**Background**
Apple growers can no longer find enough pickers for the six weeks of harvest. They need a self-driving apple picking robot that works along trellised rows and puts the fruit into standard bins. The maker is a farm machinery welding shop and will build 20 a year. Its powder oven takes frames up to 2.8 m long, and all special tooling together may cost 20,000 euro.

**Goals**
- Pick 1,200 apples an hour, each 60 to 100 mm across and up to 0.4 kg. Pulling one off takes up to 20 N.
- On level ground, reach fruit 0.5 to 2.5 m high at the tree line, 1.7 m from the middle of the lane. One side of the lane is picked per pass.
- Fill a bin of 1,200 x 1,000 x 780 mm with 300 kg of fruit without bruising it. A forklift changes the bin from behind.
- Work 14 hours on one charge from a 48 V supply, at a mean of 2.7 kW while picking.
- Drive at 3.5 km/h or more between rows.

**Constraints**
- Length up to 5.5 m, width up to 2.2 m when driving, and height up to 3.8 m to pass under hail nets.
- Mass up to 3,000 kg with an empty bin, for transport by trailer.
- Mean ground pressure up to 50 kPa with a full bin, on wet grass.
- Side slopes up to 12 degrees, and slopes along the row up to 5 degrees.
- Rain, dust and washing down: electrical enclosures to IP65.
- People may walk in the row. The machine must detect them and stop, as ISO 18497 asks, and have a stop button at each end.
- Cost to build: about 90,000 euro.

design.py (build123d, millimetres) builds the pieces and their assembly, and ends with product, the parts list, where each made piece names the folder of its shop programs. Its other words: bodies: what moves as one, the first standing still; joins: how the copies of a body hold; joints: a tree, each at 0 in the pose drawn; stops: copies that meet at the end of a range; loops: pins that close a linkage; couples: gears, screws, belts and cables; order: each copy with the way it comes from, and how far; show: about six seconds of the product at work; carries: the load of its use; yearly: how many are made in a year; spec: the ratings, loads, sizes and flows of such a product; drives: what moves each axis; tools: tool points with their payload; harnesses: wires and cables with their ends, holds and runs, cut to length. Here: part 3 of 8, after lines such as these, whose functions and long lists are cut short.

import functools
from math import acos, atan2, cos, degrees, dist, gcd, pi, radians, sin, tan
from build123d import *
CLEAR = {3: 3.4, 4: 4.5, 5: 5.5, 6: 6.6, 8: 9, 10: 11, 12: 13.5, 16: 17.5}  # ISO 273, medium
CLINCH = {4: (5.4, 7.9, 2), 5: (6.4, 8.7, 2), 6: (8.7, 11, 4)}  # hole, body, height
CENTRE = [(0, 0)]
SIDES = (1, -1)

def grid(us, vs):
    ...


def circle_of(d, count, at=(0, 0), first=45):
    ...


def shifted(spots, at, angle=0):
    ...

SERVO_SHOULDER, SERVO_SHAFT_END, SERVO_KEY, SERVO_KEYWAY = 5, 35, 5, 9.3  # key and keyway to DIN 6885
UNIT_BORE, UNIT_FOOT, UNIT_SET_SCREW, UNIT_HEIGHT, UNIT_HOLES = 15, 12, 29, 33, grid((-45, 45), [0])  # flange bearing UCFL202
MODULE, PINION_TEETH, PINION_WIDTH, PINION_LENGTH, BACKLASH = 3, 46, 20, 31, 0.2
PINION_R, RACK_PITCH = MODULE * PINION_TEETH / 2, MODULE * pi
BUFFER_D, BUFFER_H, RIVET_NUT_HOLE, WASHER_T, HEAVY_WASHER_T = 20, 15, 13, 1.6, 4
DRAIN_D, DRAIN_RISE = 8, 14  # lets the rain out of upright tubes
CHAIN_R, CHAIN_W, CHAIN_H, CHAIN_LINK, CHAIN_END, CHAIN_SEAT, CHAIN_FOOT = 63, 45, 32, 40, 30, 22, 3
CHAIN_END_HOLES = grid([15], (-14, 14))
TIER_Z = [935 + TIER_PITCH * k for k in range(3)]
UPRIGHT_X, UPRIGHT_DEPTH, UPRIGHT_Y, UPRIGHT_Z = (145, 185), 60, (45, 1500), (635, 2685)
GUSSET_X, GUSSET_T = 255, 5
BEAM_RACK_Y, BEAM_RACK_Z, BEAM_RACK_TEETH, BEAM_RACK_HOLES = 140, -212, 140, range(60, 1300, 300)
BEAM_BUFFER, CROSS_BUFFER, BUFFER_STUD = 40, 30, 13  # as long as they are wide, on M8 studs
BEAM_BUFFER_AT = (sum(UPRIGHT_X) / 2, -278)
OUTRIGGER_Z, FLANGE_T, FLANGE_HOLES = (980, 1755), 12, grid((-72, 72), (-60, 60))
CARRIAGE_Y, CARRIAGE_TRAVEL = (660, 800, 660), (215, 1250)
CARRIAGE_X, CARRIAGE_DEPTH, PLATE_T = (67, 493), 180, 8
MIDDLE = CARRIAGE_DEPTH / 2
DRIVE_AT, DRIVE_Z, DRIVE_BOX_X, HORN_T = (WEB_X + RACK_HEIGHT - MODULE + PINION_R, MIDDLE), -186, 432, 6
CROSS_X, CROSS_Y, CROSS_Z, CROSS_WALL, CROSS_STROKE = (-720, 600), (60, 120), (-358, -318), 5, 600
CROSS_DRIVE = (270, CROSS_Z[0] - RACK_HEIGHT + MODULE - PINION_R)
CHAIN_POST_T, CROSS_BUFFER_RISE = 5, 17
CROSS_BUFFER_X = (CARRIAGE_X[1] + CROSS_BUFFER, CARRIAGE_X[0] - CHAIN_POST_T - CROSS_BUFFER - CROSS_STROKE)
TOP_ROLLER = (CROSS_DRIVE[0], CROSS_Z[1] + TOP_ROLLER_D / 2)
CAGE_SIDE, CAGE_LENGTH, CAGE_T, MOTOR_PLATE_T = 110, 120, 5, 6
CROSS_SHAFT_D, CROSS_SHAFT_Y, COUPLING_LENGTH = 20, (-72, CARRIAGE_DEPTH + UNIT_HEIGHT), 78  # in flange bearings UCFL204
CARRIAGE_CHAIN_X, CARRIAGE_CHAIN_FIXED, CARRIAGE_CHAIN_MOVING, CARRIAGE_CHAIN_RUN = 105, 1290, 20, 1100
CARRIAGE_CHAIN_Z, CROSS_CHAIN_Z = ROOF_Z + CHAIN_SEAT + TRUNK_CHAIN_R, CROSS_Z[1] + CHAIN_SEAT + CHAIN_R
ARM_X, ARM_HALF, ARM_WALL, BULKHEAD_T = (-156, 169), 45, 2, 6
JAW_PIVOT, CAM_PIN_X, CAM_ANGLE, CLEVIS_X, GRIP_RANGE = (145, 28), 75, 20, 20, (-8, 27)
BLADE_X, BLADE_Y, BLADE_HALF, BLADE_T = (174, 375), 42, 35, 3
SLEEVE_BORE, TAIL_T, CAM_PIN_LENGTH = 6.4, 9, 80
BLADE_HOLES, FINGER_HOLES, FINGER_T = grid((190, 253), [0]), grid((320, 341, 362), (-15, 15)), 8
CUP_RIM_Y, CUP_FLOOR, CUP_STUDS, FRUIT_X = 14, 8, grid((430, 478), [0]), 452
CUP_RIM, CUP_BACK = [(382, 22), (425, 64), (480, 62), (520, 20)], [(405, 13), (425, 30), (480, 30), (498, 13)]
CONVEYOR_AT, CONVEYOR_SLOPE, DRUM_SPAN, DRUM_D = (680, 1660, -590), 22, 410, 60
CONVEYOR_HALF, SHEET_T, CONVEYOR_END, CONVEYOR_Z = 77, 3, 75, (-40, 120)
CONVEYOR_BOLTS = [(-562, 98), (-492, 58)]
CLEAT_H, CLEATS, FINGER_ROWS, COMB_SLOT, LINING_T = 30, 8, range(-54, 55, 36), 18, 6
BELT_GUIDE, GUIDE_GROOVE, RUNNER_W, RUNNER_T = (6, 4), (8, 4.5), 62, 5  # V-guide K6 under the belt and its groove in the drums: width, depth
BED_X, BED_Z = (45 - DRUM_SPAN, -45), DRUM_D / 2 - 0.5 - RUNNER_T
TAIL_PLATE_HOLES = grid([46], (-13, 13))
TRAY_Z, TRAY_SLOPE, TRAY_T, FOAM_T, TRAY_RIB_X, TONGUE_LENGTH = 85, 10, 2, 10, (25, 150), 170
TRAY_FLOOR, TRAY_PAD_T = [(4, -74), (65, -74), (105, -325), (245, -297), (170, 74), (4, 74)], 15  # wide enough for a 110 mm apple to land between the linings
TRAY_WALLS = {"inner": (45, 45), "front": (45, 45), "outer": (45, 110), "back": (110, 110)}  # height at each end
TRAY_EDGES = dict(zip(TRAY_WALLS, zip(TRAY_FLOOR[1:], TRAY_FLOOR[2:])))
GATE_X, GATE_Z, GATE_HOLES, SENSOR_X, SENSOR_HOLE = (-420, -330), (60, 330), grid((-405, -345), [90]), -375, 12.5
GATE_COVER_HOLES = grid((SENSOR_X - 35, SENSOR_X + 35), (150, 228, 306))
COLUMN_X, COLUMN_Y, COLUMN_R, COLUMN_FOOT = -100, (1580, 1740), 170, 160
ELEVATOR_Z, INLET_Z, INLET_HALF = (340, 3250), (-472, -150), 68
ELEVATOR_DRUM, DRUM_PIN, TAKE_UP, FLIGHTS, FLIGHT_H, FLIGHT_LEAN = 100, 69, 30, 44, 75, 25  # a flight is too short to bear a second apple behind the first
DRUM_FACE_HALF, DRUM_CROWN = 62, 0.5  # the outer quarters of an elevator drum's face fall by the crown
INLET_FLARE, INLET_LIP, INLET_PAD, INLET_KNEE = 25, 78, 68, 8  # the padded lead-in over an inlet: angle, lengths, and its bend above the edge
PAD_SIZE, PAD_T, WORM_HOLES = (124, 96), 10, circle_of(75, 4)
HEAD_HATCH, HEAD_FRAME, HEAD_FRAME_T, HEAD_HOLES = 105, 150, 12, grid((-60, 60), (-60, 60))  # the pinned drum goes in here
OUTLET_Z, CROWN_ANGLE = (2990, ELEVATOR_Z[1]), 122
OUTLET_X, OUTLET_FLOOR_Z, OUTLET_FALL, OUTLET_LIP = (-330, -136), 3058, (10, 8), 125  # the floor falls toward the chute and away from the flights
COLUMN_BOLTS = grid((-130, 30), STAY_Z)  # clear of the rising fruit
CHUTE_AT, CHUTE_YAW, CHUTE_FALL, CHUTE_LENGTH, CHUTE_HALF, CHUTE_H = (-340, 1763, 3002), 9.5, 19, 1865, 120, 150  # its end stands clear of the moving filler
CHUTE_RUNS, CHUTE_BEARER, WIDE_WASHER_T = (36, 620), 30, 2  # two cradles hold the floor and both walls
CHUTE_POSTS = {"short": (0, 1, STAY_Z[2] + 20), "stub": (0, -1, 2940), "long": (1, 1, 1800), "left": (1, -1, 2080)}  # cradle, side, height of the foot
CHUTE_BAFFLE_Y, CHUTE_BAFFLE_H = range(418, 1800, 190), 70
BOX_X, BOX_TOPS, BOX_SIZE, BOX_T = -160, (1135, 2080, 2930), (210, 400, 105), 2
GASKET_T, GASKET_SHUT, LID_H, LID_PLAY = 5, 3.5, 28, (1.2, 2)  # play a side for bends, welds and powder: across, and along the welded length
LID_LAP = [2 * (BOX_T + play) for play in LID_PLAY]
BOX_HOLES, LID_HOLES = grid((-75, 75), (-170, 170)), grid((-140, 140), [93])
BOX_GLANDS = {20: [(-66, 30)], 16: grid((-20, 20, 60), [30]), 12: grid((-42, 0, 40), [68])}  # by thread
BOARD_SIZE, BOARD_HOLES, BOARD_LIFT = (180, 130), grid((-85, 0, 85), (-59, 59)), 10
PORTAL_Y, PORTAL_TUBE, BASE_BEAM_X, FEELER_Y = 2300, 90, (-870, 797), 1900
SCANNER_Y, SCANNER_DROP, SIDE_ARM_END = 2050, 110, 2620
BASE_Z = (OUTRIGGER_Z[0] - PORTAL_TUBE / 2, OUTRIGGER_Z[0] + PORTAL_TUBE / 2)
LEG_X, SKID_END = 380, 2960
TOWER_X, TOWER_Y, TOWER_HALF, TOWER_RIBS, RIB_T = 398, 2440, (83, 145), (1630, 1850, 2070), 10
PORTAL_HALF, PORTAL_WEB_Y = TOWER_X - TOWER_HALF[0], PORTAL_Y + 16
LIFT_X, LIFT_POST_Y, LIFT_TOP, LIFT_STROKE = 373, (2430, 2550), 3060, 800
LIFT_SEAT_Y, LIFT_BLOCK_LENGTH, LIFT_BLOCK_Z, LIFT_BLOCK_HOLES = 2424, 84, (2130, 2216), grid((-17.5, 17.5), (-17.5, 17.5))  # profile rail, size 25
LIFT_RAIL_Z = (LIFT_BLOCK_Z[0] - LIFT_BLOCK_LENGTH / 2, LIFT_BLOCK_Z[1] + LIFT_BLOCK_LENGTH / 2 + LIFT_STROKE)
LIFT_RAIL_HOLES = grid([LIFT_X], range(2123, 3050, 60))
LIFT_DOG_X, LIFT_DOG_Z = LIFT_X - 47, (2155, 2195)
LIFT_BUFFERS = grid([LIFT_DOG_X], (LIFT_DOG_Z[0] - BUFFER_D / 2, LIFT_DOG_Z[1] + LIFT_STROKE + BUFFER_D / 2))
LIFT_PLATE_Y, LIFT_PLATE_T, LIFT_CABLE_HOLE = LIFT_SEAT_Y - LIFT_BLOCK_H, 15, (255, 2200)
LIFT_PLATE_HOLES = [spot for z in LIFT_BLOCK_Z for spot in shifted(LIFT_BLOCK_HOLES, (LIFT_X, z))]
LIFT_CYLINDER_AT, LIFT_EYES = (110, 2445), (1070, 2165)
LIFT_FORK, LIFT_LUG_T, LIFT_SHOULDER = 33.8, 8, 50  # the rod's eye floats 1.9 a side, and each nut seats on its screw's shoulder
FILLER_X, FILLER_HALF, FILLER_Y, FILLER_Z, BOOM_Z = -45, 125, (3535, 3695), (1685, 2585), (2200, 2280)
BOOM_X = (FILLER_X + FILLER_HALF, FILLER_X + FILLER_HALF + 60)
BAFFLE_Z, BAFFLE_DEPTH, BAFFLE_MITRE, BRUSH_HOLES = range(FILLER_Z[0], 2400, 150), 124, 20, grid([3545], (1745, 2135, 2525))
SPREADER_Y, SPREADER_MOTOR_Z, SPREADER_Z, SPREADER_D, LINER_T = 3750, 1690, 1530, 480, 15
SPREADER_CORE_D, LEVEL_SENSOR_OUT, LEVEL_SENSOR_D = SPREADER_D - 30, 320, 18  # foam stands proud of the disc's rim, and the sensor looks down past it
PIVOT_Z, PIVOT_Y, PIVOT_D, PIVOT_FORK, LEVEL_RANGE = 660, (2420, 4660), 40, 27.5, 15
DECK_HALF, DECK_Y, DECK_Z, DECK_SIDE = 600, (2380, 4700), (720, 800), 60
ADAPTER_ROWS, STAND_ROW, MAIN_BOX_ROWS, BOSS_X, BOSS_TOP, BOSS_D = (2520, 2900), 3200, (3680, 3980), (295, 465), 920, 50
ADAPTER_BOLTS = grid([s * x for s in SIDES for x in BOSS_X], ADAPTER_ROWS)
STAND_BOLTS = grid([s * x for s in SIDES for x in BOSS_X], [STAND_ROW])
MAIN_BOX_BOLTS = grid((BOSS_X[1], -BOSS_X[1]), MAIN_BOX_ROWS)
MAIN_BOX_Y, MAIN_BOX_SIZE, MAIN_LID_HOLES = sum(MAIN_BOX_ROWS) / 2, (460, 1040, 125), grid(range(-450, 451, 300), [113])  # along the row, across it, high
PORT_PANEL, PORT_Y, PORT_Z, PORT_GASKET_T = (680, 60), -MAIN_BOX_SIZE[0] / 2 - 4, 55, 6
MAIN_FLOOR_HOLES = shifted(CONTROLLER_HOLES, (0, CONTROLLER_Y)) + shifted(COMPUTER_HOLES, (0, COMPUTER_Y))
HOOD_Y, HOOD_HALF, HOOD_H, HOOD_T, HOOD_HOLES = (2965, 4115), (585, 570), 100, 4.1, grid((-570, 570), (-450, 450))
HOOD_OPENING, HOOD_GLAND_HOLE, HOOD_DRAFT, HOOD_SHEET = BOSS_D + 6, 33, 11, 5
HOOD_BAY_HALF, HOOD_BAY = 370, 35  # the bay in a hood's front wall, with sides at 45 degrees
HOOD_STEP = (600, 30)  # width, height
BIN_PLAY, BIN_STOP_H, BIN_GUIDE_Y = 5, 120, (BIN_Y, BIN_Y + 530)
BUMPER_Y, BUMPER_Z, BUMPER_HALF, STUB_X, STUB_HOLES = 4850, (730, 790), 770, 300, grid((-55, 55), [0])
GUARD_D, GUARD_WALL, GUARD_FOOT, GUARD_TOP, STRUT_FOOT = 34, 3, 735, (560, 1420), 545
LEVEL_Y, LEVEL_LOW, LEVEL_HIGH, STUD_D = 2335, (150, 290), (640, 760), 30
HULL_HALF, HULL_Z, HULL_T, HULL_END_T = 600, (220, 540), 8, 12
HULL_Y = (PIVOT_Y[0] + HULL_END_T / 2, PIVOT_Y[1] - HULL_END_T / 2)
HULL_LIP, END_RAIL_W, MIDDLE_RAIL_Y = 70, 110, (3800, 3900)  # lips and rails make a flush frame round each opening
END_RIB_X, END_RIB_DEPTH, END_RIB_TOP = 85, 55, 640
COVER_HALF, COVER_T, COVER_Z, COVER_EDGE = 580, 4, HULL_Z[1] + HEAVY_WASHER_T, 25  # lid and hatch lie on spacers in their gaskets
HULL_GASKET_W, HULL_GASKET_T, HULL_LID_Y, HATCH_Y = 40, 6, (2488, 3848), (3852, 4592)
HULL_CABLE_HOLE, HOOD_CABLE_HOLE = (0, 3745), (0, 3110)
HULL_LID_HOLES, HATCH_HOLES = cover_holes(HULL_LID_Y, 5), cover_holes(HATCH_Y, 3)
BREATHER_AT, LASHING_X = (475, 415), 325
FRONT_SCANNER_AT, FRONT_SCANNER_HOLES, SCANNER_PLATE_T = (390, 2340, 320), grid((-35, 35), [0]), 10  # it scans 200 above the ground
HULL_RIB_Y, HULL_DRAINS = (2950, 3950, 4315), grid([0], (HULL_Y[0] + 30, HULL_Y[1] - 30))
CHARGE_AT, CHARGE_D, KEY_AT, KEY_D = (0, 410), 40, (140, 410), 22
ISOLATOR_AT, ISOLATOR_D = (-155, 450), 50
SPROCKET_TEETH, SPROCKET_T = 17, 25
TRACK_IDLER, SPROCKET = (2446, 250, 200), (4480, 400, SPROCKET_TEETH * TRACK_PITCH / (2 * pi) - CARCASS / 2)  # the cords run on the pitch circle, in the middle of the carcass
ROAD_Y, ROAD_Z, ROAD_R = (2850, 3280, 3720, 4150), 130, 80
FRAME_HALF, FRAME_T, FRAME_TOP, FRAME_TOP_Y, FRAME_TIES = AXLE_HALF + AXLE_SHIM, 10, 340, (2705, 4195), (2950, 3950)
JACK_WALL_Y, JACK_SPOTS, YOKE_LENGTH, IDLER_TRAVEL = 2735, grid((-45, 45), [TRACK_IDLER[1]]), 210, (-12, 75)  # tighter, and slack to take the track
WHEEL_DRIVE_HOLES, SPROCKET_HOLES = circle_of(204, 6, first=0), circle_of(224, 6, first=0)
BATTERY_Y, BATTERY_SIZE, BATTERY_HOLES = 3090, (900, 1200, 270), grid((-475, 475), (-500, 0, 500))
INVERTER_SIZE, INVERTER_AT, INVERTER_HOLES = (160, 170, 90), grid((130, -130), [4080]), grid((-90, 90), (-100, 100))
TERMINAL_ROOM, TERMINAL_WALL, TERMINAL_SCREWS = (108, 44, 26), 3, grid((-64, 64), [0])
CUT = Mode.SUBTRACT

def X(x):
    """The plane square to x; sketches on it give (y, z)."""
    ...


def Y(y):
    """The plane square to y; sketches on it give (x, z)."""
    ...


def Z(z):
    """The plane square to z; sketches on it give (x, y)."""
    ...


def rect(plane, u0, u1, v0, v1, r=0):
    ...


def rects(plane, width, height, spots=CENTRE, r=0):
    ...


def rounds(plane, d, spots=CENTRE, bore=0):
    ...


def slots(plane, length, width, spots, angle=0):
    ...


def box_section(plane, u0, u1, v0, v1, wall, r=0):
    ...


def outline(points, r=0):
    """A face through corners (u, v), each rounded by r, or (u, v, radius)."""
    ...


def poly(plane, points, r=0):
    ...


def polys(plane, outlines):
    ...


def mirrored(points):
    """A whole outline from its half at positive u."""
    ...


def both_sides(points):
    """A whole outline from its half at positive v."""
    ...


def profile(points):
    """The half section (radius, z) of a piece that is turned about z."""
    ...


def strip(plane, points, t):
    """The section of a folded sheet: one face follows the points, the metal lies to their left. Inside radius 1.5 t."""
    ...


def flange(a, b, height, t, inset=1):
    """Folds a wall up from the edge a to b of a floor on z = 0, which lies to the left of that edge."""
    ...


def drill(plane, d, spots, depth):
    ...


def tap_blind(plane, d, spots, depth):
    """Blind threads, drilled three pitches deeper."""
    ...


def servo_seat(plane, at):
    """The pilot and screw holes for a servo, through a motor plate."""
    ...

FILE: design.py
def make_jaw_root():
    """Hub, slotted tail and the spine that carries the blade."""
    x, y = JAW_PIVOT
    seat, half = BLADE_Y - BLADE_T, ARM_HALF - ARM_WALL - 0.4
    slot = shifted([(9, 0)], (CAM_PIN_X, 0), CAM_ANGLE)
    with BuildPart() as p:
        extrude(rounds(Z(0), 20, [JAW_PIVOT]), half, both=True)
        extrude(poly(Z(0.5), [*[(*corner, 9) for corner in shifted([(-17, 11), (-17, -11)], (CAM_PIN_X, 0), CAM_ANGLE)], (x, y - 20, 4), (x, y + 8)]), TAIL_T)
        extrude(poly(Z(-14), [(x, y - 9), (268, y - 3), (268, seat), (BLADE_X[0] + 4, seat), (BLADE_X[0] - 4, y + 7), (x, y + 7)]), 28)
        drill(Z(-half), 10.3, [JAW_PIVOT], 2 * half)
        extrude(slots(Z(0), 42, 6.3, slot, CAM_ANGLE), TAIL_T + 1, mode=CUT)
        drill(Y(seat), 7, BLADE_HOLES, -22)  # for heat-set inserts M6
    return p.part


def make_jaw_blade():
    lip = BLADE_Y - 18
    with BuildPart() as p:
        extrude(strip(X(BLADE_X[0]), [(lip, -BLADE_HALF), (BLADE_Y, -BLADE_HALF), (BLADE_Y, BLADE_HALF), (lip, BLADE_HALF)], BLADE_T), BLADE_X[1] - BLADE_X[0])
        drill(Y(BLADE_Y), CLEAR[6], BLADE_HOLES, -BLADE_T)
        drill(Y(BLADE_Y), 4, circle_of(36, 3, BLADE_HOLES[1], 0), -BLADE_T)
        drill(Y(BLADE_Y), CLEAR[4], FINGER_HOLES, -BLADE_T)
    return p.part


def make_finger():
    back = BLADE_Y + FINGER_T
    with BuildPart() as p:
        extrude(poly(Y(BLADE_Y), both_sides([(308, 33, 4), (374, 33, 6), (390, 13, 10), (500, 13)])), FINGER_T)
        extrude(poly(Z(-13), [(500, BLADE_Y), (514, 23), (519, 27), (504, back), (500, back)]), 26)
        drill(Y(BLADE_Y), CLEAR[4], FINGER_HOLES, FINGER_T)
        drill(Y(BLADE_Y), 8, CUP_STUDS, FINGER_T)
    return p.part


def make_cup():
    """A faceted silicone shell; two barbed studs are pulled through the finger."""
    inside = lambda points, by: [(x + by * (1 if x < FRUIT_X else -1) * (1 if z < 25 else 0.4), z - by * (0.4 if z < 25 else 1)) for x, z in points]
    with BuildPart() as p:
        loft([poly(Y(CUP_RIM_Y), both_sides(CUP_RIM)), poly(Y(BLADE_Y), both_sides(CUP_BACK))], ruled=True)
        loft([poly(Y(CUP_RIM_Y), both_sides(inside(CUP_RIM, 5))), poly(Y(BLADE_Y - CUP_FLOOR), both_sides(inside(CUP_BACK, -1)))], ruled=True, mode=CUT)
        for x, _ in CUP_STUDS:
            stud = [(0, 0), (4, 0), (4, FINGER_T), (4.75, FINGER_T), (3.5, FINGER_T + 3), (0, FINGER_T + 3)]
            revolve(poly(Z(0), shifted(stud, (x, BLADE_Y))), Axis((x, 0, 0), (0, 1, 0)))
    return p.part


# ================================================================ tier conveyor
def make_conveyor_side():
    low, high = CONVEYOR_Z
    with BuildPart() as p:
        extrude(poly(Y(0), [(-604, -118, 4), (-470, low, 20), (CONVEYOR_END, low), (CONVEYOR_END, TRAY_Z - 8), (CONVEYOR_END - 45, high, 4), (-700, high, 4)]), SHEET_T)
        extrude(slots(Y(0), 72, 12.4, [(-DRUM_SPAN, -29.8)], 90), SHEET_T, mode=CUT)
        extrude(slots(Y(0), 25, 8.6, CENTRE), SHEET_T, mode=CUT)
        drill(Y(0), CLEAR[8], CONVEYOR_BOLTS, SHEET_T)
        drill(Y(0), CLEAR[5], GATE_HOLES, SHEET_T)
        drill(Y(0), CLINCH[5][0], TAIL_PLATE_HOLES, SHEET_T)
        drill(Y(0), 5, grid((-140, -35), (-11, 13)), SHEET_T)
    return p.part


def make_conveyor_lining():
    """Covers a side where the fruit runs; the screw heads lie sunk in it."""
    high = CONVEYOR_Z[1]
    with BuildPart() as p:
        extrude(poly(Y(0), [(-610, -98), (-455, 6), (-448, 36), (-20, 36), (-20, 46), (50, 84), (26, high), (-698, high)], 3), LINING_T)
        drill(Y(0), 22, CONVEYOR_BOLTS, LINING_T)
        drill(Y(0), 12, GATE_HOLES, LINING_T)
    return p.part


def make_tail_plate():
    """Holds the tail drum where it has been set to tension the belt."""
    with BuildPart() as p:
        extrude(rect(Y(0), -18, 64, -22, 22, r=5), SHEET_T)
        drill(Y(0), CLEAR[8], CENTRE, SHEET_T)
        extrude(slots(Y(0), 21, CLEAR[5], TAIL_PLATE_HOLES), SHEET_T, mode=CUT)
    return p.part


def make_comb(comb, t):
    """Bridges the gap at a drum, as a plate under z = 0 or its pad above; the belt's fingers pass between its teeth."""
    tips, roots, end = comb
    neck = end + (12 if tips > end else -12)
    with BuildPart() as p:
        extrude(poly(Z(0), both_sides([(tips, CONVEYOR_HALF), (neck, CONVEYOR_HALF), (neck, INLET_HALF - 2), (end, INLET_HALF - 2)])), t)
        extrude(rects(Z(0), 2 * abs(roots - tips), COMB_SLOT, grid([tips], FINGER_ROWS), r=3), t, mode=CUT)
    return p.part


def make_conveyor_bed():
    with BuildPart() as p:
        extrude(rect(Z(BED_Z), *BED_X, -CONVEYOR_HALF, CONVEYOR_HALF), -SHEET_T)
    return p.part


def make_bed_runner():
    """The belt slides on two of these, and its guide runs between them"""
    with BuildPart() as p:
        extrude(rect(Z(BED_Z), *BED_X, -RUNNER_W / 2, RUNNER_W / 2, r=10), RUNNER_T)
    return p.part


def make_conveyor_end():
    """Closes the belt's low end, and carries the tray on its tongue."""
    half = CONVEYOR_HALF + SHEET_T
    with BuildPart() as p:
        tongue = shifted([(TONGUE_LENGTH, 0)], (CONVEYOR_END, TRAY_Z), CONVEYOR_SLOPE + TRAY_SLOPE)
        extrude(strip(Y(-half), [*tongue, (CONVEYOR_END, TRAY_Z), (CONVEYOR_END, CONVEYOR_Z[0] - 20)], SHEET_T), 2 * half)
    return p.part


def tray_wall(which):
    """The upright plane on an edge of the tray's floor; it faces outward."""
    a, b = (Vector(*corner) for corner in TRAY_EDGES[which])
    return Plane(a, x_dir=b - a, z_dir=(b - a).cross(Vector(0, 0, 1)))


def make_tray():
    """Its floor falls both along the row and toward the belt; the inner wall leads the apple past the open jaws."""
    with BuildPart() as p:
        extrude(poly(Z(0), TRAY_FLOOR), TRAY_T)
        for which, (a, b) in TRAY_EDGES.items():
            flange(a, b, TRAY_WALLS[which][1], TRAY_T, inset=8 if which == "inner" else 3)
        low, high = TRAY_WALLS["outer"]
        extrude(tray_wall("outer") * outline([(0, low), (dist(*TRAY_EDGES["outer"]) - 20, high), (0, high)]), 3 * TRAY_T, mode=CUT)
    return p.part


def make_tray_lining(which):
    """Stands on the floor's pad, and rises over the wall's edge."""
    length, (start, end), foot = dist(*TRAY_EDGES[which]), TRAY_WALLS[which], TRAY_T + TRAY_PAD_T
    inset = 2 if which in ("front", "back") else 9
    with BuildPart() as p:
        extrude(poly(Z(1.5 * TRAY_T), [(inset, foot), (length - inset, foot), (length - inset, end + 10), (inset, start + 10)], 3), -FOAM_T)
    return p.part


def make_tray_rib():
    """A wedge between tongue and tray; its top rises from the tongue's far edge"""
    edge = CONVEYOR_HALF + SHEET_T
    ends = (2 - edge, edge - 25)
    with BuildPart() as p:
        extrude(poly(X(0), [*[(y, 0) for y in ends], *[(y, (edge - y) * tan(radians(TRAY_SLOPE))) for y in ends[::-1]]]), SHEET_T)
    return p.part


def make_tray_pad():
    with BuildPart() as p:
        extrude(poly(Z(TRAY_T), TRAY_FLOOR, 4), TRAY_PAD_T)
    return p.part


def make_gate():
    half = CONVEYOR_HALF + SHEET_T + BOX_T
    with BuildPart() as p:
        extrude(strip(X(GATE_X[0]), [(half, GATE_Z[0]), (half, GATE_Z[1]), (-half, GATE_Z[1]), (-half, GATE_Z[0])], BOX_T), GATE_X[1] - GATE_X[0])
        drill(Y(-half), CLEAR[5], GATE_HOLES, 2 * half)
        drill(Y(-half), CLINCH[4][0], GATE_COVER_HOLES, BOX_T)
        drill(Z(GATE_Z[1]), SENSOR_HOLE, [(SENSOR_X, 0)], -BOX_T)
    return p.part


def make_gate_cover():
    with BuildPart() as p:
        extrude(rect(Y(0), *GATE_X, 105, GATE_Z[1] - 8, r=8), -BOX_T)
        drill(Y(0), CLEAR[4], GATE_COVER_HOLES, -BOX_T)
    return p.part


# ================================================================ elevator column, chute and boxes
def take_up_slots(plane, at, t):
    """The foot drum's shaft and bearing bolts slide in these, to tension and track the belt."""
    extrude(slots(plane, TAKE_UP + 22, 22, [at], 90), t, mode=CUT)
    extrude(slots(plane, TAKE_UP + CLEAR[8], CLEAR[8], shifted(UNIT_HOLES, at), 90), t, mode=CUT)


def make_column_wall(front):
    head = (0, ELEVATOR_Z[1])
    with BuildPart() as p:
        extrude(rect(Y(0), -COLUMN_R, COLUMN_R, COLUMN_FOOT, head[1]), SHEET_T)
        extrude(rounds(Y(0), 2 * COLUMN_R, [head]), SHEET_T)
        extrude(poly(Y(0), [(-COLUMN_R + 1, OUTLET_Z[0]), (-350, OUTLET_Z[0], 4), (-350, OUTLET_Z[1], 10), (-240, head[1] + COLUMN_R, 10), (-80, head[1] + 145)]), SHEET_T)
        drill(Y(0), HEAD_HATCH if front else 22, [head], SHEET_T)
        take_up_slots(Y(0), (0, ELEVATOR_Z[0]), SHEET_T)
        if front:
            for top in BOX_TOPS:
                drill(Y(0), CLINCH[5][0], shifted(BOX_HOLES, (BOX_X - COLUMN_X, top - BOX_SIZE[1] / 2)), SHEET_T)
        else:
            drill(Y(0), CLINCH[6][0], COLUMN_BOLTS, SHEET_T)
            drill(Y(0), CLEAR[8], shifted(UNIT_HOLES, head), SHEET_T)
            along, across = map(radians, OUTLET_FALL)
            sill = OUTLET_FLOOR_Z - (SHEET_T + (CONVEYOR_HALF + SHEET_T) * sin(along)) / cos(along) / cos(across)  # the outlet's floor lies on it
            edges = (OUTLET_X[0] - 2, OUTLET_X[1] + 6)
            extrude(poly(Y(0), [*[(x, sill + (x - sum(OUTLET_X) / 2) * tan(across)) for x in edges], *[(x, OUTLET_FLOOR_Z + 150, 6) for x in edges[::-1]]]), SHEET_T, mode=CUT)
    return p.part


def make_column_side(inlets):
    """The rising side has a tall inlet for each tier, so that an apple on a flight's tip tips in or back before it meets an edge; the falling side ends at the outlet."""
    with BuildPart() as p:
        extrude(rect(X(0), -CONVEYOR_HALF, CONVEYOR_HALF, COLUMN_FOOT, ELEVATOR_Z[1] if inlets else OUTLET_FLOOR_Z - 9), SHEET_T)
        if inlets:
            extrude(rects(X(0), 2 * INLET_HALF, INLET_Z[1] - INLET_Z[0], [(0, z + sum(INLET_Z) / 2) for z in TIER_Z], r=4), SHEET_T, mode=CUT)
    return p.part


def make_inlet_lip():
    """Flares out from an inlet's top edge; its pad ends flush with the wall, and eases an apple that stands proud onto its flight"""
    with BuildPart() as p:
        extrude(strip(Y(0), [(0, 24), (0, 0), *shifted([(0, -INLET_LIP)], (0, 0), INLET_FLARE)], SHEET_T), INLET_HALF - 2, both=True)
    return p.part


def make_column_crown():
    with BuildPart() as p:
        revolve(rect(Z(0), COLUMN_R - SHEET_T, COLUMN_R, -CONVEYOR_HALF, CONVEYOR_HALF), Axis((0, 0, 0), (0, -1, 0)), CROWN_ANGLE)
    return p.part


def make_outlet_hood():
    with BuildPart() as p:
        extrude(strip(Y(-CONVEYOR_HALF), [(-91, ELEVATOR_Z[1] + 144), (-238, ELEVATOR_Z[1] + COLUMN_R - 2), (-348, OUTLET_Z[1]), (-348, OUTLET_Z[0])], SHEET_T), 2 * CONVEYOR_HALF)
    return p.part

def make_outlet_floor(t):
    """Catches the apples just under the flights and leads them into the chute: the plate under z = 0, or its pad above."""
    half, wall = (OUTLET_X[1] - OUTLET_X[0]) / 2, CONVEYOR_HALF / cos(radians(OUTLET_FALL[0]))
    front, back = SHEET_T * tan(radians(OUTLET_FALL[0])) - wall, wall - (3 if t > 0 else 0)
    with BuildPart() as p:
        extrude(poly(Z(0), [(4 - half, front), (half + 2, front), (half + 2, back), (half - 12, back), (half - 12, OUTLET_LIP, 6), (10 - half, OUTLET_LIP, 6), (4 - half, back)]), t)
    return p.part


def make_elevator_drum():
    """Its crown keeps the flat belt in the middle."""
    half = [(ELEVATOR_DRUM / 2, DRUM_FACE_HALF / 2), (ELEVATOR_DRUM / 2 - DRUM_CROWN, DRUM_FACE_HALF), (20, DRUM_FACE_HALF), (20, CONVEYOR_HALF - 1), (UNIT_BORE / 2, CONVEYOR_HALF - 1)]
    with BuildPart() as p:
        revolve(profile(both_sides(half)), Axis.Z)
        drill(X(-20), 5, [(0, DRUM_PIN)], 40)
    return p.part


def make_bearing_pad():
    """The column's walls have its slots at the foot, and round holes at the head."""
    with BuildPart() as p:
        extrude(rects(Z(0), *PAD_SIZE, r=15), PAD_T)
        take_up_slots(Z(0), (0, 0), PAD_T)
    return p.part


def make_head_frame():
    with BuildPart() as p:
        extrude(rects(Z(0), HEAD_FRAME, HEAD_FRAME, r=15), HEAD_FRAME_T)
        drill(Z(0), HEAD_HATCH, CENTRE, HEAD_FRAME_T)
        drill(Z(0), 6, HEAD_HOLES, HEAD_FRAME_T)
    return p.part


def make_motor_pad():
    """Shuts the hatch of the head drum, and carries the worm gearmotor."""
    with BuildPart() as p:
        extrude(rects(Z(0), HEAD_FRAME, HEAD_FRAME, r=15), PAD_T)
        drill(Z(0), 22, CENTRE, PAD_T)
        drill(Z(0), CLEAR[6], HEAD_HOLES, PAD_T)
        drill(Z(0), 6, WORM_HOLES, PAD_T)
    return p.part


def make_chute():
    """Both ends of its walls stand plumb."""
    foot = 4 * BOX_T
    lean = (CHUTE_H - foot) * tan(radians(CHUTE_FALL))
    ends = [[(y, foot), (y, CHUTE_H), (y - lean, CHUTE_H)] for y in (0, CHUTE_LENGTH)]
    with BuildPart() as p:
        extrude(strip(Y(0), [(-CHUTE_HALF, CHUTE_H), (-CHUTE_HALF, 0), (CHUTE_HALF, 0), (CHUTE_HALF, CHUTE_H)], BOX_T), CHUTE_LENGTH)
        for side in SIDES:
            extrude(poly(X(side * CHUTE_HALF), ends[0]), -side * BOX_T)
            extrude(poly(X(side * CHUTE_HALF), ends[1]), -side * BOX_T, mode=CUT)
        for run in CHUTE_RUNS:
            drill(X(CHUTE_HALF), CLEAR[6], shifted(chute_screws(run), (0, 0), CHUTE_FALL), -2 * CHUTE_HALF)
    return p.part


def chute_screws(run):
    """Where a post's two screws lie: level distance and height from the chute's upper end."""
    return [(run, rise - run * tan(radians(CHUTE_FALL))) for rise in (100, 140)]


def make_chute_liner():
    with BuildPart() as p:
        extrude(rect(Z(BOX_T), 6 - CHUTE_HALF, CHUTE_HALF - 6, 0, CHUTE_LENGTH, r=3), FOAM_T)
    return p.part


def make_chute_baffle():
    """A foam wedge. Each apple is turned from one to the next, and loses its speed at every turn."""
    reach = CHUTE_HALF - 8 - LINING_T
    with BuildPart() as p:
        extrude(poly(Z(0), [(0, -reach - 16), (reach, -15), (reach, 0), (0, 0)]), CHUTE_BAFFLE_H / 2, both=True)
    return p.part


def make_chute_post(which):
    cradle, side, foot = CHUTE_POSTS[which]
    run, wall = CHUTE_RUNS[cradle], side * CHUTE_HALF
    with BuildPart() as p:
        extrude(box_section(Z(foot - CHUTE_AT[2]), *sorted((wall, wall + side * 40)), run - 20, run + 20, 3), chute_screws(run)[1][1] + 20 + CHUTE_AT[2] - foot)
        drill(X(wall), CLEAR[6], chute_screws(run), side * 40)
        if which != "stub":
            drill(X(wall), DRAIN_D, [(run, foot + DRAIN_RISE - CHUTE_AT[2])], side * 3)
    return p.part


def make_chute_bearer():
    """Ties two posts together under the chute's floor."""
    half = CHUTE_BEARER / 2
    with BuildPart() as p:
        extrude(box_section(X(0), -half, half, -half, half, 3), CHUTE_HALF, both=True)
        drill(Z(-half), DRAIN_D, CENTRE, 3)
    return p.part


def trough(plane, width, length, height, t):
    """A floor on z = 0 with two walls folded up; two plates are welded into its ends."""
    extrude(strip(plane(0), [(-width / 2, height), (-width / 2, 0), (width / 2, 0), (width / 2, height)], t), length / 2, both=True)


def make_box_end(width, height, t, glands=()):
    """It fits the bends of its trough, and is welded tight all round."""
    with BuildPart() as p:
        extrude(poly(Y(0), mirrored([(width / 2 - t, t, 1.5 * t), (width / 2 - t, height)])), t)
        for d in glands:
            drill(Y(0), d + 0.5, BOX_GLANDS[d], t)
    return p.part


def make_tier_box():
    with BuildPart() as p:
        trough(Y, *BOX_SIZE, BOX_T)
        drill(Z(0), CLEAR[5], BOX_HOLES, BOX_T)
        drill(Z(0), 4.2, BOARD_HOLES, BOX_T)
        drill(X(-BOX_SIZE[0] / 2), CLINCH[4][0], LID_HOLES, BOX_SIZE[0])
    return p.part


def make_lid(size, holes):
    """Laps over its box; z = 0 is its outer face."""
    with BuildPart() as p:
        trough(Y, size[0] + LID_LAP[0], size[1] + LID_LAP[1], LID_H, BOX_T)
        extrude(slots(X(-size[0]), CLEAR[4] + LID_PLAY[1], CLEAR[4], [(y, size[2] + BOX_T + GASKET_SHUT - z) for y, z in holes]), 2 * size[0], mode=CUT)
    return p.part


def make_lid_gasket(size):
    """The box's rim presses into it, wherever the lid lies within its play."""
    u, v = (s / 2 + play - 0.6 for s, play in zip(size, LID_PLAY))
    with BuildPart() as p:
        extrude(box_section(Z(BOX_T), -u, u, -v, v, 12), GASKET_T)
    return p.part


def make_tier_board():
    with BuildPart() as p:
        extrude(rects(Z(0), *BOARD_SIZE), 1.6)
        drill(Z(0), 3.2, BOARD_HOLES, 1.6)
    return p.part


# ================================================================ orange adapter
def make_steel_tube(width, height, wall, length, holes=(), d=0):
    """Hollow section along x, centred on it, with holes in its top wall."""
    with BuildPart() as p:
        extrude(box_section(X(0), -width / 2, width / 2, -height / 2, height / 2, wall, r=2 * wall), length)
        if holes:
            drill(Z(height / 2), d, grid(holes, [0]), -wall)
    return p.part


def make_side_arm():
    with BuildPart() as p:
        add(make_steel_tube(PORTAL_TUBE, 130, 5, SIDE_ARM_END - FEELER_Y, [SCANNER_Y - FEELER_Y], RIVET_NUT_HOLE))
        drill(Z(65), 30, [(45, 0)], -5)
    return p.part


def make_foot_plate(rows):
    """Lies on the deck's bosses, one pair to a row."""
    with BuildPart() as p:
        extrude(rect(Z(0), -115, 115, rows[0] - 50, rows[-1] + 50, r=15), 15)
        drill(Z(0), CLEAR[16], grid([x - LEG_X for x in BOSS_X], rows), 15)
    return p.part


def make_tower_shell(half, height, window):
    """Half of one storey of a tower."""
    with BuildPart() as p:
        extrude(strip(Z(0), [(0, -half[1]), (half[0], -half[1]), (half[0], half[1]), (0, half[1])], 4), height)
        extrude(rects(X(half[0]), *window, [(-20, height / 2)], r=10), -4, mode=CUT)
    return p.part


def make_tower_rib():
    with BuildPart() as p:
        extrude(poly(Z(0), both_sides([(-TOWER_HALF[0], TOWER_HALF[1] + 12), (TOWER_HALF[0] + 12, TOWER_HALF[1] + 12, 15)])), RIB_T)
        drill(Z(0), 40, [(-20, -60)], RIB_T)  # vent and drain
    return p.part


def make_portal_web():
    """The pierced plate between the towers; its horn carries the fixed end of the filler's chain."""
    foot = OUTRIGGER_Z[1] + PORTAL_TUBE / 2
    with BuildPart() as p:
        extrude(poly(Y(PORTAL_WEB_Y), [(-PORTAL_HALF, foot, 0), (PORTAL_HALF, foot, 0), (PORTAL_HALF, 2250), (225, 2250), (215, 2690), (195, 2840), (150, 2915), (60, 2915), (20, 2250), (-PORTAL_HALF, 2250)], 15), -6)
        for side in SIDES:
            extrude(rects(Y(PORTAL_WEB_Y), 85, 105, grid([side * 240], (1872, 2005)), r=12), -6, mode=CUT)
            extrude(rects(Y(PORTAL_WEB_Y), 36, 105, grid([side * 128], (1872, 2005)), r=12), -6, mode=CUT)
    return p.part


def make_flat(length, width, t, holes=(), d=0, r=0):
    """A plain plate, centred on z."""
    with BuildPart() as p:
        extrude(rects(Z(0), length, width, r=r), t)
        if holes:
            drill(Z(0), d, holes, t)
    return p.part


def make_chain_lug(width, offset):
    return make_flat(26, width, 6, shifted(CHAIN_END_HOLES, (-CHAIN_END / 2, -offset)), 5)


def make_level_ear():
    with BuildPart() as p:
        extrude(poly(Y(0), both_sides([(DECK_HALF - LEVEL_HIGH[0], 40), (40, 40, 36)])), 20)
        drill(Y(0), 50.2, CENTRE, 20)
    return p.part


def make_level_stud():
    """A cylinder's eye turns on its journal; z = 0 is the middle of the eye. Groove to DIN 471."""
    r = STUD_D / 2
    with BuildPart() as p:
        revolve(profile([(0, -95), (24, -95), (25, -94), (25, -15.2), (r, -15.2), (r, 15.2), (14.3, 15.2), (14.3, 16.8), (r, 16.8), (r, 21), (r - 1, 22), (0, 22)]), Axis.Z)
    return p.part


def make_lift_foot_lug():
    back, (y, z) = PORTAL_Y + PORTAL_TUBE, (LIFT_CYLINDER_AT[1], LIFT_EYES[0])
    with BuildPart() as p:
        extrude(poly(X(0), [(back, BASE_Z[0] + 10), (y + 24, z - 40, 10), (y + 24, z + 24, 15), (back, z + 24, 6)]), LIFT_LUG_T)
        drill(X(0), 12.3, [(y, z)], LIFT_LUG_T)
    return p.part


# ================================================================ bin filler
def make_lift_post():
    with BuildPart() as p:
        foot = TOWER_RIBS[-1] + RIB_T
        extrude(box_section(Z(foot), LIFT_X - 40, LIFT_X + 40, *LIFT_POST_Y, 6, r=12), LIFT_TOP - foot)
        drill(Y(LIFT_POST_Y[0]), 6, LIFT_RAIL_HOLES, 6)
        drill(Y(LIFT_POST_Y[1]), DRAIN_D, [(LIFT_X, foot + DRAIN_RISE)], -6)
    return p.part


def make_rail_seat():
    t = LIFT_POST_Y[0] - LIFT_SEAT_Y
    with BuildPart() as p:
        extrude(rect(Y(LIFT_SEAT_Y), LIFT_DOG_X - 11, LIFT_X + 30, *LIFT_RAIL_Z, r=3), t)
        drill(Y(LIFT_SEAT_Y), CLEAR[6], LIFT_RAIL_HOLES, t)
        drill(Y(LIFT_SEAT_Y), 5, LIFT_BUFFERS, t)
    return p.part


def make_lift_plate():
    with BuildPart() as p:
        extrude(rect(Y(LIFT_PLATE_Y), BOOM_X[0] - 12, LIFT_X + 32, LIFT_RAIL_Z[0], BOOM_Z[1] + 14, r=10), -LIFT_PLATE_T)
        drill(Y(LIFT_PLATE_Y), CLEAR[6], LIFT_PLATE_HOLES, -LIFT_PLATE_T)
        drill(Y(LIFT_PLATE_Y), 50, [LIFT_CABLE_HOLE], -LIFT_PLATE_T)
    return p.part


def make_lift_dog():
    """Meets the buffers beside the rail."""
    with BuildPart() as p:
        extrude(rect(X(LIFT_DOG_X), LIFT_PLATE_Y, LIFT_SEAT_Y - 2, *LIFT_DOG_Z), LIFT_PLATE_T / 2, both=True)
    return p.part


def make_boom():
    with BuildPart() as p:
        extrude(box_section(Y(LIFT_PLATE_Y), *BOOM_X, *BOOM_Z, 3), FILLER_Y[1] - LIFT_PLATE_Y)
    return p.part


def make_boom_lug():
    y, z = LIFT_CYLINDER_AT[1], LIFT_EYES[1]
    with BuildPart() as p:
        extrude(poly(X(0), [(LIFT_PLATE_Y, BOOM_Z[0]), (LIFT_PLATE_Y, z - 30), (y + 25, z - 30, 15), (y + 120, BOOM_Z[0] - 8), (y + 120, BOOM_Z[0])]), LIFT_LUG_T)
        drill(X(0), 12.3, [(y, z)], LIFT_LUG_T)
    return p.part


def make_filler_channel():
    """One half of it. It is open toward the chute, so that apples enter at any height of the lift."""
    with BuildPart() as p:
        extrude(strip(Z(0), [(FILLER_HALF, FILLER_Y[0]), (FILLER_HALF, FILLER_Y[1]), (0, FILLER_Y[1])], SHEET_T), (FILLER_Z[1] - FILLER_Z[0]) / 2, both=True)
        drill(X(FILLER_HALF), 6.2, shifted(BRUSH_HOLES, (0, -sum(FILLER_Z) / 2)), -SHEET_T)
    return p.part


def make_baffle(side):
    """A foam wedge on the right or left wall. It reaches the middle, so that no apple falls further than to the next; its slanted front turns an arriving one aside."""
    reach, height = FILLER_HALF - SHEET_T - LINING_T, 34
    with BuildPart() as p:
        extrude(poly(Y(0), [(0, 0), (0, height), (-side * reach, 8), (-side * reach, 0)]), BAFFLE_DEPTH)
        extrude(poly(Z(0), [(0, 0), (-side * reach, 0), (-side * reach, reach * tan(radians(BAFFLE_MITRE)))]), height, mode=CUT)
    return p.part


def make_spreader_bracket():
    """Its tongue holds the level sensor over the fruit."""
    wall, tip = FILLER_Y[1] - SPREADER_Y, LEVEL_SENSOR_OUT + 22
    with BuildPart() as p:
        extrude(strip(X(-45), [(wall, 90), (wall, -MOTOR_PLATE_T), (tip, -MOTOR_PLATE_T)], MOTOR_PLATE_T), 90)
        extrude(polys(Z(0), [[(s * 45, 45), (s * 45, tip), (s * 20, tip)] for s in SIDES]), -MOTOR_PLATE_T, mode=CUT)
        servo_seat(Z(-MOTOR_PLATE_T), (0, 0))
        drill(Z(0), LEVEL_SENSOR_D, [(0, LEVEL_SENSOR_OUT)], -MOTOR_PLATE_T)
    return p.part


def make_spreader_hub():
    """z counts down from the motor's flange."""
    seat = SERVO_SHAFT_END + 1
    with BuildPart() as p:
        revolve(profile([(7.5, SERVO_SHOULDER), (22, SERVO_SHOULDER), (22, seat), (7, seat), (7, SERVO_SHOULDER + 0.5)]), Axis.Z)
        extrude(rect(Z(0), 0, SERVO_KEYWAY, -SERVO_KEY / 2, SERVO_KEY / 2), seat, mode=CUT)
    return p.part


def make_spreader_pad():
    """Four soft blades that sweep the apples outward."""
    blade = [(55, -55, 10), (SPREADER_D / 2 - 8, -55, 10), (SPREADER_D / 2 - 8, 55, 10)]
    with BuildPart() as p:
        extrude(poly(Z(0), [(*shifted([corner[:2]], (0, 0), 90 * k)[0], corner[2]) for k in range(4) for corner in blade]), 2 * FOAM_T)
        drill(Z(0), 56, CENTRE, 2 * FOAM_T)
    return p.part


# ================================================================ deck, bin stand and rear guard
def make_rear_beam():
    half = DECK_HALF - DECK_SIDE
    with BuildPart() as p:
        extrude(box_section(X(-half), -40, 40, -40, 40, 5, r=10), 2 * half)
        drill(Y(40), RIVET_NUT_HOLE, [spot for side in SIDES for spot in shifted(STUB_HOLES, (side * STUB_X, 0))], -5)
    return p.part


def make_deck_boss():
    height = BOSS_TOP - DECK_Z[1]
    with BuildPart() as p:
        extrude(rounds(Z(0), BOSS_D), height)
        tap_blind(Z(height), 16, CENTRE, -36)
    return p.part


def make_pivot_lug(t):
    """The front pair locates the deck endwise; the thinner rear pair lets its boss float."""
    with BuildPart() as p:
        extrude(poly(Y(0), mirrored([(42, -45, 36), (90, DECK_Z[0] - PIVOT_Z)])), t)
        drill(Y(0), PIVOT_D + 0.2, CENTRE, t)
    return p.part


def make_pivot_pin():
    """z = 0 is the middle of the bush. Groove to DIN 471."""
    r = PIVOT_D / 2 - 0.03
    with BuildPart() as p:
        revolve(profile([(0, -35), (r - 1, -35), (r, -34), (r, -29.65), (18.75, -29.65), (18.75, -27.8), (r, -27.8), (r, PIVOT_FORK), (26, PIVOT_FORK), (26, 34), (25, 35), (0, 35)]), Axis.Z)
    return p.part


def hood_section(z, out):
    """A hood's walls at the height z, where they stand by out further out than at the foot of the form."""
    w, l, bay = HOOD_HALF[0] - 35 + out, HOOD_HALF[1] - 12 + out, HOOD_BAY_HALF - out * tan(pi / 8)
    return poly(Z(z), mirrored([(bay, HOOD_BAY - l, 30 - out), (bay + HOOD_BAY, -l, 55 + out), (w, -l, 70 + out), (w, l, 70 + out)]))


def hood_step(grow):
    """The low ledge in a hood's bay."""
    skin = grow / cos(radians(HOOD_DRAFT))
    with BuildPart() as p:
        extrude(rects(Z(0), HOOD_STEP[0] + 2 * skin, 100 + 2 * skin, [(0, 66 - HOOD_HALF[1])], r=17 + skin), HOOD_STEP[1] + grow, taper=HOOD_DRAFT)
        fillet(p.faces().sort_by(Axis.Z)[-1].edges(), 10 + grow)
    return p.part


def hood_form(grow):
    """The body over which a hood is drawn, or with grow its outside."""
    skin, taper = grow / cos(radians(HOOD_DRAFT)), (HOOD_H + grow) * tan(radians(HOOD_DRAFT))
    with BuildPart() as p:
        loft([hood_section(0, skin), hood_section(HOOD_H + grow, skin - taper)], ruled=True)
        add(hood_step(grow))
        fillet([edge for edge in p.edges(Select.NEW) if edge.center().Z > 1], 13 - grow)
        extrude(rects(Z(grow), 2 * HOOD_HALF[0], 2 * HOOD_HALF[1]), -10 - grow)
        brim = p.faces().filter_by(Plane.XY).sort_by(Axis.Z)[1]
        fillet(brim.inner_wires()[0].edges(), 10 - grow)
        fillet(p.faces().sort_by(Axis.Z)[-1].edges(), 20 + grow)
    return p.part


def make_hood(middle):
    with BuildPart() as p:
        add(hood_form(HOOD_T))
        add(hood_form(0), mode=CUT)
        drill(Z(0), 8, HOOD_HOLES, HOOD_T)
        openings = [(x, y - middle) for x, y in ADAPTER_BOLTS + STAND_BOLTS + MAIN_BOX_BOLTS if abs(y - middle) < HOOD_HALF[1]]
        drill(Z(HOOD_H), HOOD_OPENING, openings, HOOD_T)
        if middle == HOOD_Y[0]:
            drill(Z(HOOD_H), HOOD_GLAND_HOLE, shifted([HOOD_CABLE_HOLE], (0, -middle)), HOOD_T)
    return p.part


def make_main_box():
    with BuildPart() as p:
        trough(X, *MAIN_BOX_SIZE, SHEET_T)
        drill(Z(0), CLEAR[16], shifted(MAIN_BOX_BOLTS, (0, -MAIN_BOX_Y)), SHEET_T)
        drill(Z(0), CLINCH[6][0], MAIN_FLOOR_HOLES, SHEET_T)
        drill(Y(-MAIN_BOX_SIZE[0] / 2), CLINCH[4][0], MAIN_LID_HOLES, MAIN_BOX_SIZE[0])
        extrude(rects(Y(-MAIN_BOX_SIZE[0] / 2), PORT_PANEL[0] + 1, PORT_PANEL[1] + 1, [(0, PORT_Z)], r=8), SHEET_T, mode=CUT)
    return p.part


def make_port_gasket():
    """Lies round the controller's socket panel; the controller presses it to 4 against the wall."""
    u, v = (s / 2 + 8 for s in PORT_PANEL)
    with BuildPart() as p:
        extrude(box_section(Y(0), -u, u, -v, v, 7.5, r=16), PORT_GASKET_T)
    return p.part


def make_strut(foot, top):
    """A round tube between two level faces, from (x, z) to (x, z)."""
    lean = atan2(top[0] - foot[0], top[1] - foot[1])
    with BuildPart() as p:
        extrude(Plane((0, 0, 0), x_dir=(0, 1, 0), z_dir=(sin(lean), 0, cos(lean))) * rounds(Z(-20), GUARD_D, bore=GUARD_D - 2 * GUARD_WALL), dist(foot, top) + 40)
        split(bisect_by=Z(0), keep=Keep.TOP)
        split(bisect_by=Z(top[1] - foot[1]), keep=Keep.BOTTOM)
    return p.part


def make_bin_guide():
    """Leads the bin down into its place, and keeps it there on a slope."""
    with BuildPart() as p:
        extrude(poly(Y(-4), [(0, 0), (60, 0), (32, BIN_STOP_H, 5), (15, BIN_STOP_H, 5), (0, BIN_STOP_H - 30)]), 8)
    return p.part


def make_console():
    with BuildPart() as p:
        extrude(box_section(Z(0), -60, 60, -60, 60, 3, r=6), 220)
    return p.part


# ================================================================ hull and track frames
def make_hull_tub():
    low, high = HULL_Z
    with BuildPart() as p:
        extrude(strip(Y(HULL_Y[0]), [(HULL_LIP - HULL_HALF, high), (-HULL_HALF, high), (-HULL_HALF, low), (HULL_HALF, low), (HULL_HALF, high), (HULL_HALF - HULL_LIP, high)], HULL_T), HULL_Y[1] - HULL_Y[0])
        drill(X(-HULL_HALF), 170.6, [SPROCKET[:2]], 2 * HULL_HALF)
        drill(X(-HULL_HALF), CLEAR[12], shifted(WHEEL_DRIVE_HOLES, SPROCKET[:2]), 2 * HULL_HALF)
        drill(Z(high), 8, HULL_LID_HOLES + HATCH_HOLES, -HULL_T)
        drill(Z(low), 20, HULL_DRAINS, HULL_T)
        drill(Z(low), 8, shifted(BATTERY_HOLES, (0, BATTERY_Y)), HULL_T)
        drill(Z(low), 6, [spot for at in INVERTER_AT for spot in shifted(INVERTER_HOLES, at)], HULL_T)
    return p.part


def make_hull_end(front):
    with BuildPart() as p:
        extrude(poly(Y(-HULL_END_T / 2), mirrored([(HULL_HALF + 8, HULL_Z[0] - 8, 25), (HULL_HALF + 8, HULL_Z[1] + 6, 8), (170, HULL_Z[1] + 6, 30), (36, PIVOT_Z + 48, 40)])), HULL_END_T)
        drill(Y(-HULL_END_T / 2), 70.2, [(0, PIVOT_Z)], HULL_END_T)
        if front:
            drill(Y(-HULL_END_T / 2), 50.2, mirrored([LEVEL_LOW]), HULL_END_T)
            drill(Y(-HULL_END_T / 2), 16, [BREATHER_AT], HULL_END_T)
        else:
            drill(Y(-HULL_END_T / 2), CHARGE_D + 0.5, [CHARGE_AT], HULL_END_T)
            drill(Y(-HULL_END_T / 2), KEY_D + 0.5, [KEY_AT], HULL_END_T)
            drill(Y(-HULL_END_T / 2), ISOLATOR_D + 0.5, [ISOLATOR_AT], HULL_END_T)
    return p.part


def make_hull_rib():
    """Stiffens the side wall behind a track frame's tie or beside a track motor."""
    wall, floor, top = HULL_HALF - HULL_T, HULL_Z[0] + HULL_T, HULL_Z[1] - HULL_T
    with BuildPart() as p:
        extrude(poly(Y(-RIB_T / 2), [(wall - 85, floor), (wall - 15, floor), (wall, floor + 15), (wall, top - 15), (wall - 15, top), (wall - 58, top), (wall - 85, top - 120)]), RIB_T)
    return p.part


def make_end_rib():
    """Braces an end plate from the floor up to its pivot; y counts inward from the plate"""
    floor = HULL_Z[0] + HULL_T
    with BuildPart() as p:
        extrude(poly(X(-RIB_T / 2), [(0, floor + 12), (12, floor), (END_RIB_DEPTH, floor), (END_RIB_DEPTH, HULL_Z[1] + 15, 20), (15, END_RIB_TOP, 8), (0, END_RIB_TOP)]), RIB_T)
    return p.part


def make_hull_rail(start, end):
    """Lies flush between the tub's lips. An end rail also takes the deck's thrust from the end ribs to the sides"""
    top, half = Z(HULL_Z[1]), HULL_HALF - HULL_LIP
    with BuildPart() as p:
        extrude(rect(top, -half, half, start, end), -HULL_T)
        extrude(rects(top, RIB_T + 0.6, 2 * END_RIB_DEPTH, grid((-END_RIB_X, END_RIB_X), HULL_Y[:1])), -HULL_T, mode=CUT)
        drill(top, 8, HULL_LID_HOLES + HATCH_HOLES, -HULL_T)
    return p.part


def make_lashing_lug():
    with BuildPart() as p:
        extrude(poly(X(-RIB_T / 2), [(0, 0), (END_RIB_DEPTH, 0), (END_RIB_DEPTH, 70, 22), (0, 70, 22)]), RIB_T)
        drill(X(-RIB_T / 2), 25, [(END_RIB_DEPTH / 2, 42)], RIB_T)
    return p.part


def make_scanner_plate():
    """The front scanner hangs under it"""
    wall = HULL_Y[0] - HULL_END_T - FRONT_SCANNER_AT[1]
    with BuildPart() as p:
        extrude(poly(Z(0), mirrored([(65, -65, 30), (65, wall)])), SCANNER_PLATE_T)
        drill(Z(0), CLEAR[6], FRONT_SCANNER_HOLES, SCANNER_PLATE_T)
    return p.part


def make_terminal_cover():
    """Insulates a row of ring terminals; their wires leave toward +y"""
    (width, length, height), wall = TERMINAL_ROOM, TERMINAL_WALL
    with BuildPart() as p:
        extrude(rects(Z(0), width + 2 * wall, length + 2 * wall, r=wall), height + wall)
        extrude(slots(Z(0), 2 * TERMINAL_SCREWS[1][0] + 14, 14, CENTRE), wall)
        extrude(rect(Z(0), -width / 2, width / 2, -length / 2, length), height, mode=CUT)
        drill(Z(0), CLEAR[4], TERMINAL_SCREWS, wall)
    return p.part


def make_pivot_boss():
    with BuildPart() as p:
        extrude(rounds(Z(-15), 70, bore=46), 30)
        chamfer(p.edges().filter_by(GeomType.CIRCLE), 0.8)
    return p.part


def make_hull_lid():
    with BuildPart() as p:
        extrude(rect(Z(COVER_Z), -COVER_HALF, COVER_HALF, *HULL_LID_Y, r=10), COVER_T)
        drill(Z(COVER_Z), CLEAR[8] + 1, HULL_LID_HOLES, COVER_T)
        drill(Z(COVER_Z), HOOD_GLAND_HOLE, [HULL_CABLE_HOLE], COVER_T)
    return p.part


def make_hull_gasket(span, holes):
    """An unbroken frame of self-adhesive closed-cell foam; its holes grip the spacers that let a cover press it from 6 to 4"""
    inset = COVER_EDGE - HULL_GASKET_W / 2
    with BuildPart() as p:
        extrude(box_section(Z(HULL_Z[1]), inset - COVER_HALF, COVER_HALF - inset, span[0] + inset, span[1] - inset, HULL_GASKET_W, r=8), HULL_GASKET_T)
        drill(Z(HULL_Z[1]), 20.3, holes, HULL_GASKET_T)
    return p.part


def make_hull_hatch():
    """Over the inverters and the track motors' bolts, and the way to the battery's plugs and fuses; it slides out sideways between track and deck"""
    with BuildPart() as p:
        extrude(rect(Z(COVER_Z), -COVER_HALF, COVER_HALF, *HATCH_Y, r=10), COVER_T)
        drill(Z(COVER_Z), CLEAR[8] + 1, HATCH_HOLES, COVER_T)
    return p.part


def make_track_plate():
    y, z, _ = TRACK_IDLER
    with BuildPart() as p:
        extrude(poly(X(0), [(y - 70, z - 50), (y + 200, 80), (ROAD_Y[-1] + 40, 80), (ROAD_Y[-1] + 90, 160), (ROAD_Y[-1] + 60, FRAME_TOP, 0), (y + 150, FRAME_TOP), (y - 70, z + 50)], 20), FRAME_T)
        extrude(slots(X(0), IDLER_TRAVEL[1] - IDLER_TRAVEL[0] + CLEAR[16], CLEAR[16], [(y + sum(IDLER_TRAVEL) / 2, z)]), FRAME_T, mode=CUT)
        extrude(rects(X(0), 100, 70, [(JACK_WALL_Y + 72, z)], r=10), FRAME_T, mode=CUT)  # for the spanner on the jack screws
        drill(X(0), CLEAR[16], grid(ROAD_Y, [ROAD_Z]), FRAME_T)
    return p.part


def make_jack_wall():
    with BuildPart() as p:
        extrude(rect(Y(JACK_WALL_Y), -FRAME_HALF, FRAME_HALF, 200, FRAME_TOP), 20)
        drill(Y(JACK_WALL_Y), 16, JACK_SPOTS, 20)
    return p.part


def make_sprocket():
    r = SPROCKET[2]
    tooth = [(r - 6, -17), (r + 20, -7), (r + 20, 7), (r - 6, 17)]
    with BuildPart() as p:
        extrude(rounds(Z(0), 2 * r, bore=190.6), SPROCKET_T / 2, both=True)
        extrude(polys(Z(-SPROCKET_T / 2), [shifted(tooth, (0, 0), 360 * k / SPROCKET_TEETH) for k in range(SPROCKET_TEETH)]), SPROCKET_T)
        drill(Z(-SPROCKET_T / 2), CLEAR[12], SPROCKET_HOLES, SPROCKET_T)
    return p.part


# ================================================================ places
RIGHT, LEFT, BACK, FRONT, UP, DOWN = (1, 0, 0), (-1, 0, 0), (0, 1, 0), (0, -1, 0), (0, 0, 1), (0, 0, -1)
HERE, TURNED = Location(), Rot(0, 0, 180)


def to(point, z, x=None):
    """A place whose z and x axes point the given ways."""
    return Plane(point, x_dir=x or (BACK if abs(z[0]) > 0.5 else RIGHT), z_dir=z).location


def heads(plane, spots, way=1):
    """Places at spots of a plane, with z along the positive or negative axis."""
    return [to(plane.from_local_coords(spot), [way * abs(v) for v in plane.z_dir]) for spot in spots]


def on(frames, *places):
    return [frame * place for frame in frames for place in places]


def ends(length):
    """The places of the plates in both ends of a trough."""
    return [turn * Pos(0, -length / 2, 0) for turn in (HERE, TURNED)]


def point(frame, *at):
    return [round(v, 2) for v in (frame * Pos(*at)).position]


def heading(frame, way=UP):
    return [round(v, 5) for v in (frame * Pos(*way)).position - frame.position]


def tooth_turn(y):
    """The turn that lays a tooth of the carriage's pinion in a gap of the rack."""
    return degrees(((y + MIDDLE - BEAM_RACK_Y) % RACK_PITCH - RACK_PITCH / 2) / PINION_R)


def chain_strands(y):
    """The lower and upper strand of the carriage's chain."""
    gap = y + CARRIAGE_CHAIN_MOVING - CARRIAGE_CHAIN_FIXED
    return (CARRIAGE_CHAIN_RUN + gap) / 2, (CARRIAGE_CHAIN_RUN - gap) / 2


TIERS = [Pos(0, 0, z) for z in TIER_Z]
STRAPS = [Pos(0, y, 0) for y in UPRIGHT_Y]
GUSSETS = on(STRAPS, HERE, Pos(0, UPRIGHT_DEPTH - GUSSET_T, 0))
CARRIAGES = [Pos(0, y, z) for y, z in zip(CARRIAGE_Y, TIER_Z)]
BEAM_BUFFERS = on(TIERS, *heads(Y(CARRIAGE_TRAVEL[0] - BEAM_BUFFER), [BEAM_BUFFER_AT]), *heads(Y(CARRIAGE_TRAVEL[1] + CARRIAGE_DEPTH + BEAM_BUFFER), [BEAM_BUFFER_AT], -1))
CROSS_BUFFERS = on(CARRIAGES, *[Pos(x, MIDDLE, CROSS_Z[1] + CROSS_BUFFER_RISE) * turn for x, turn in zip(CROSS_BUFFER_X, (HERE, TURNED))])
CARRIAGE_SERVOS = on(CARRIAGES, to((*DRIVE_AT, DRIVE_Z), DOWN))
CARRIAGE_SHAFTS = [servo * Rot(0, 0, -tooth_turn(y)) for servo, y in zip(CARRIAGE_SERVOS, CARRIAGE_Y)]
CARRIAGE_CHAINS = [tier * to((CARRIAGE_CHAIN_X, CARRIAGE_CHAIN_FIXED - chain_strands(y)[1], CARRIAGE_CHAIN_Z), UP, BACK) for tier, y in zip(TIERS, CARRIAGE_Y)]
CROSS_AXES = on(CARRIAGES, Pos(CROSS_DRIVE[0], 0, CROSS_DRIVE[1]))
CROSS_SERVOS = on(CROSS_AXES, to((0, -CAGE_LENGTH - MOTOR_PLATE_T, 0), BACK, DOWN))

CROSS_PINIONS = on(CROSS_AXES, to((0, MIDDLE - PINION_WIDTH / 2, 0), BACK, UP))
CROSS_SHAFTS = on(CROSS_AXES, to((0, CROSS_SHAFT_Y[0], 0), BACK, UP))
TOP_ROLLERS = on(CARRIAGES, to((TOP_ROLLER[0], MIDDLE, TOP_ROLLER[1]), BACK, UP))
ROLLER_UNITS = on(CARRIAGES, *heads(Y(0), [TOP_ROLLER], -1), *heads(Y(CARRIAGE_DEPTH), [TOP_ROLLER]))
PINION_UNITS = on(CARRIAGES, *heads(Y(PLATE_T), [CROSS_DRIVE]), *heads(Y(CARRIAGE_DEPTH), [CROSS_DRIVE]))
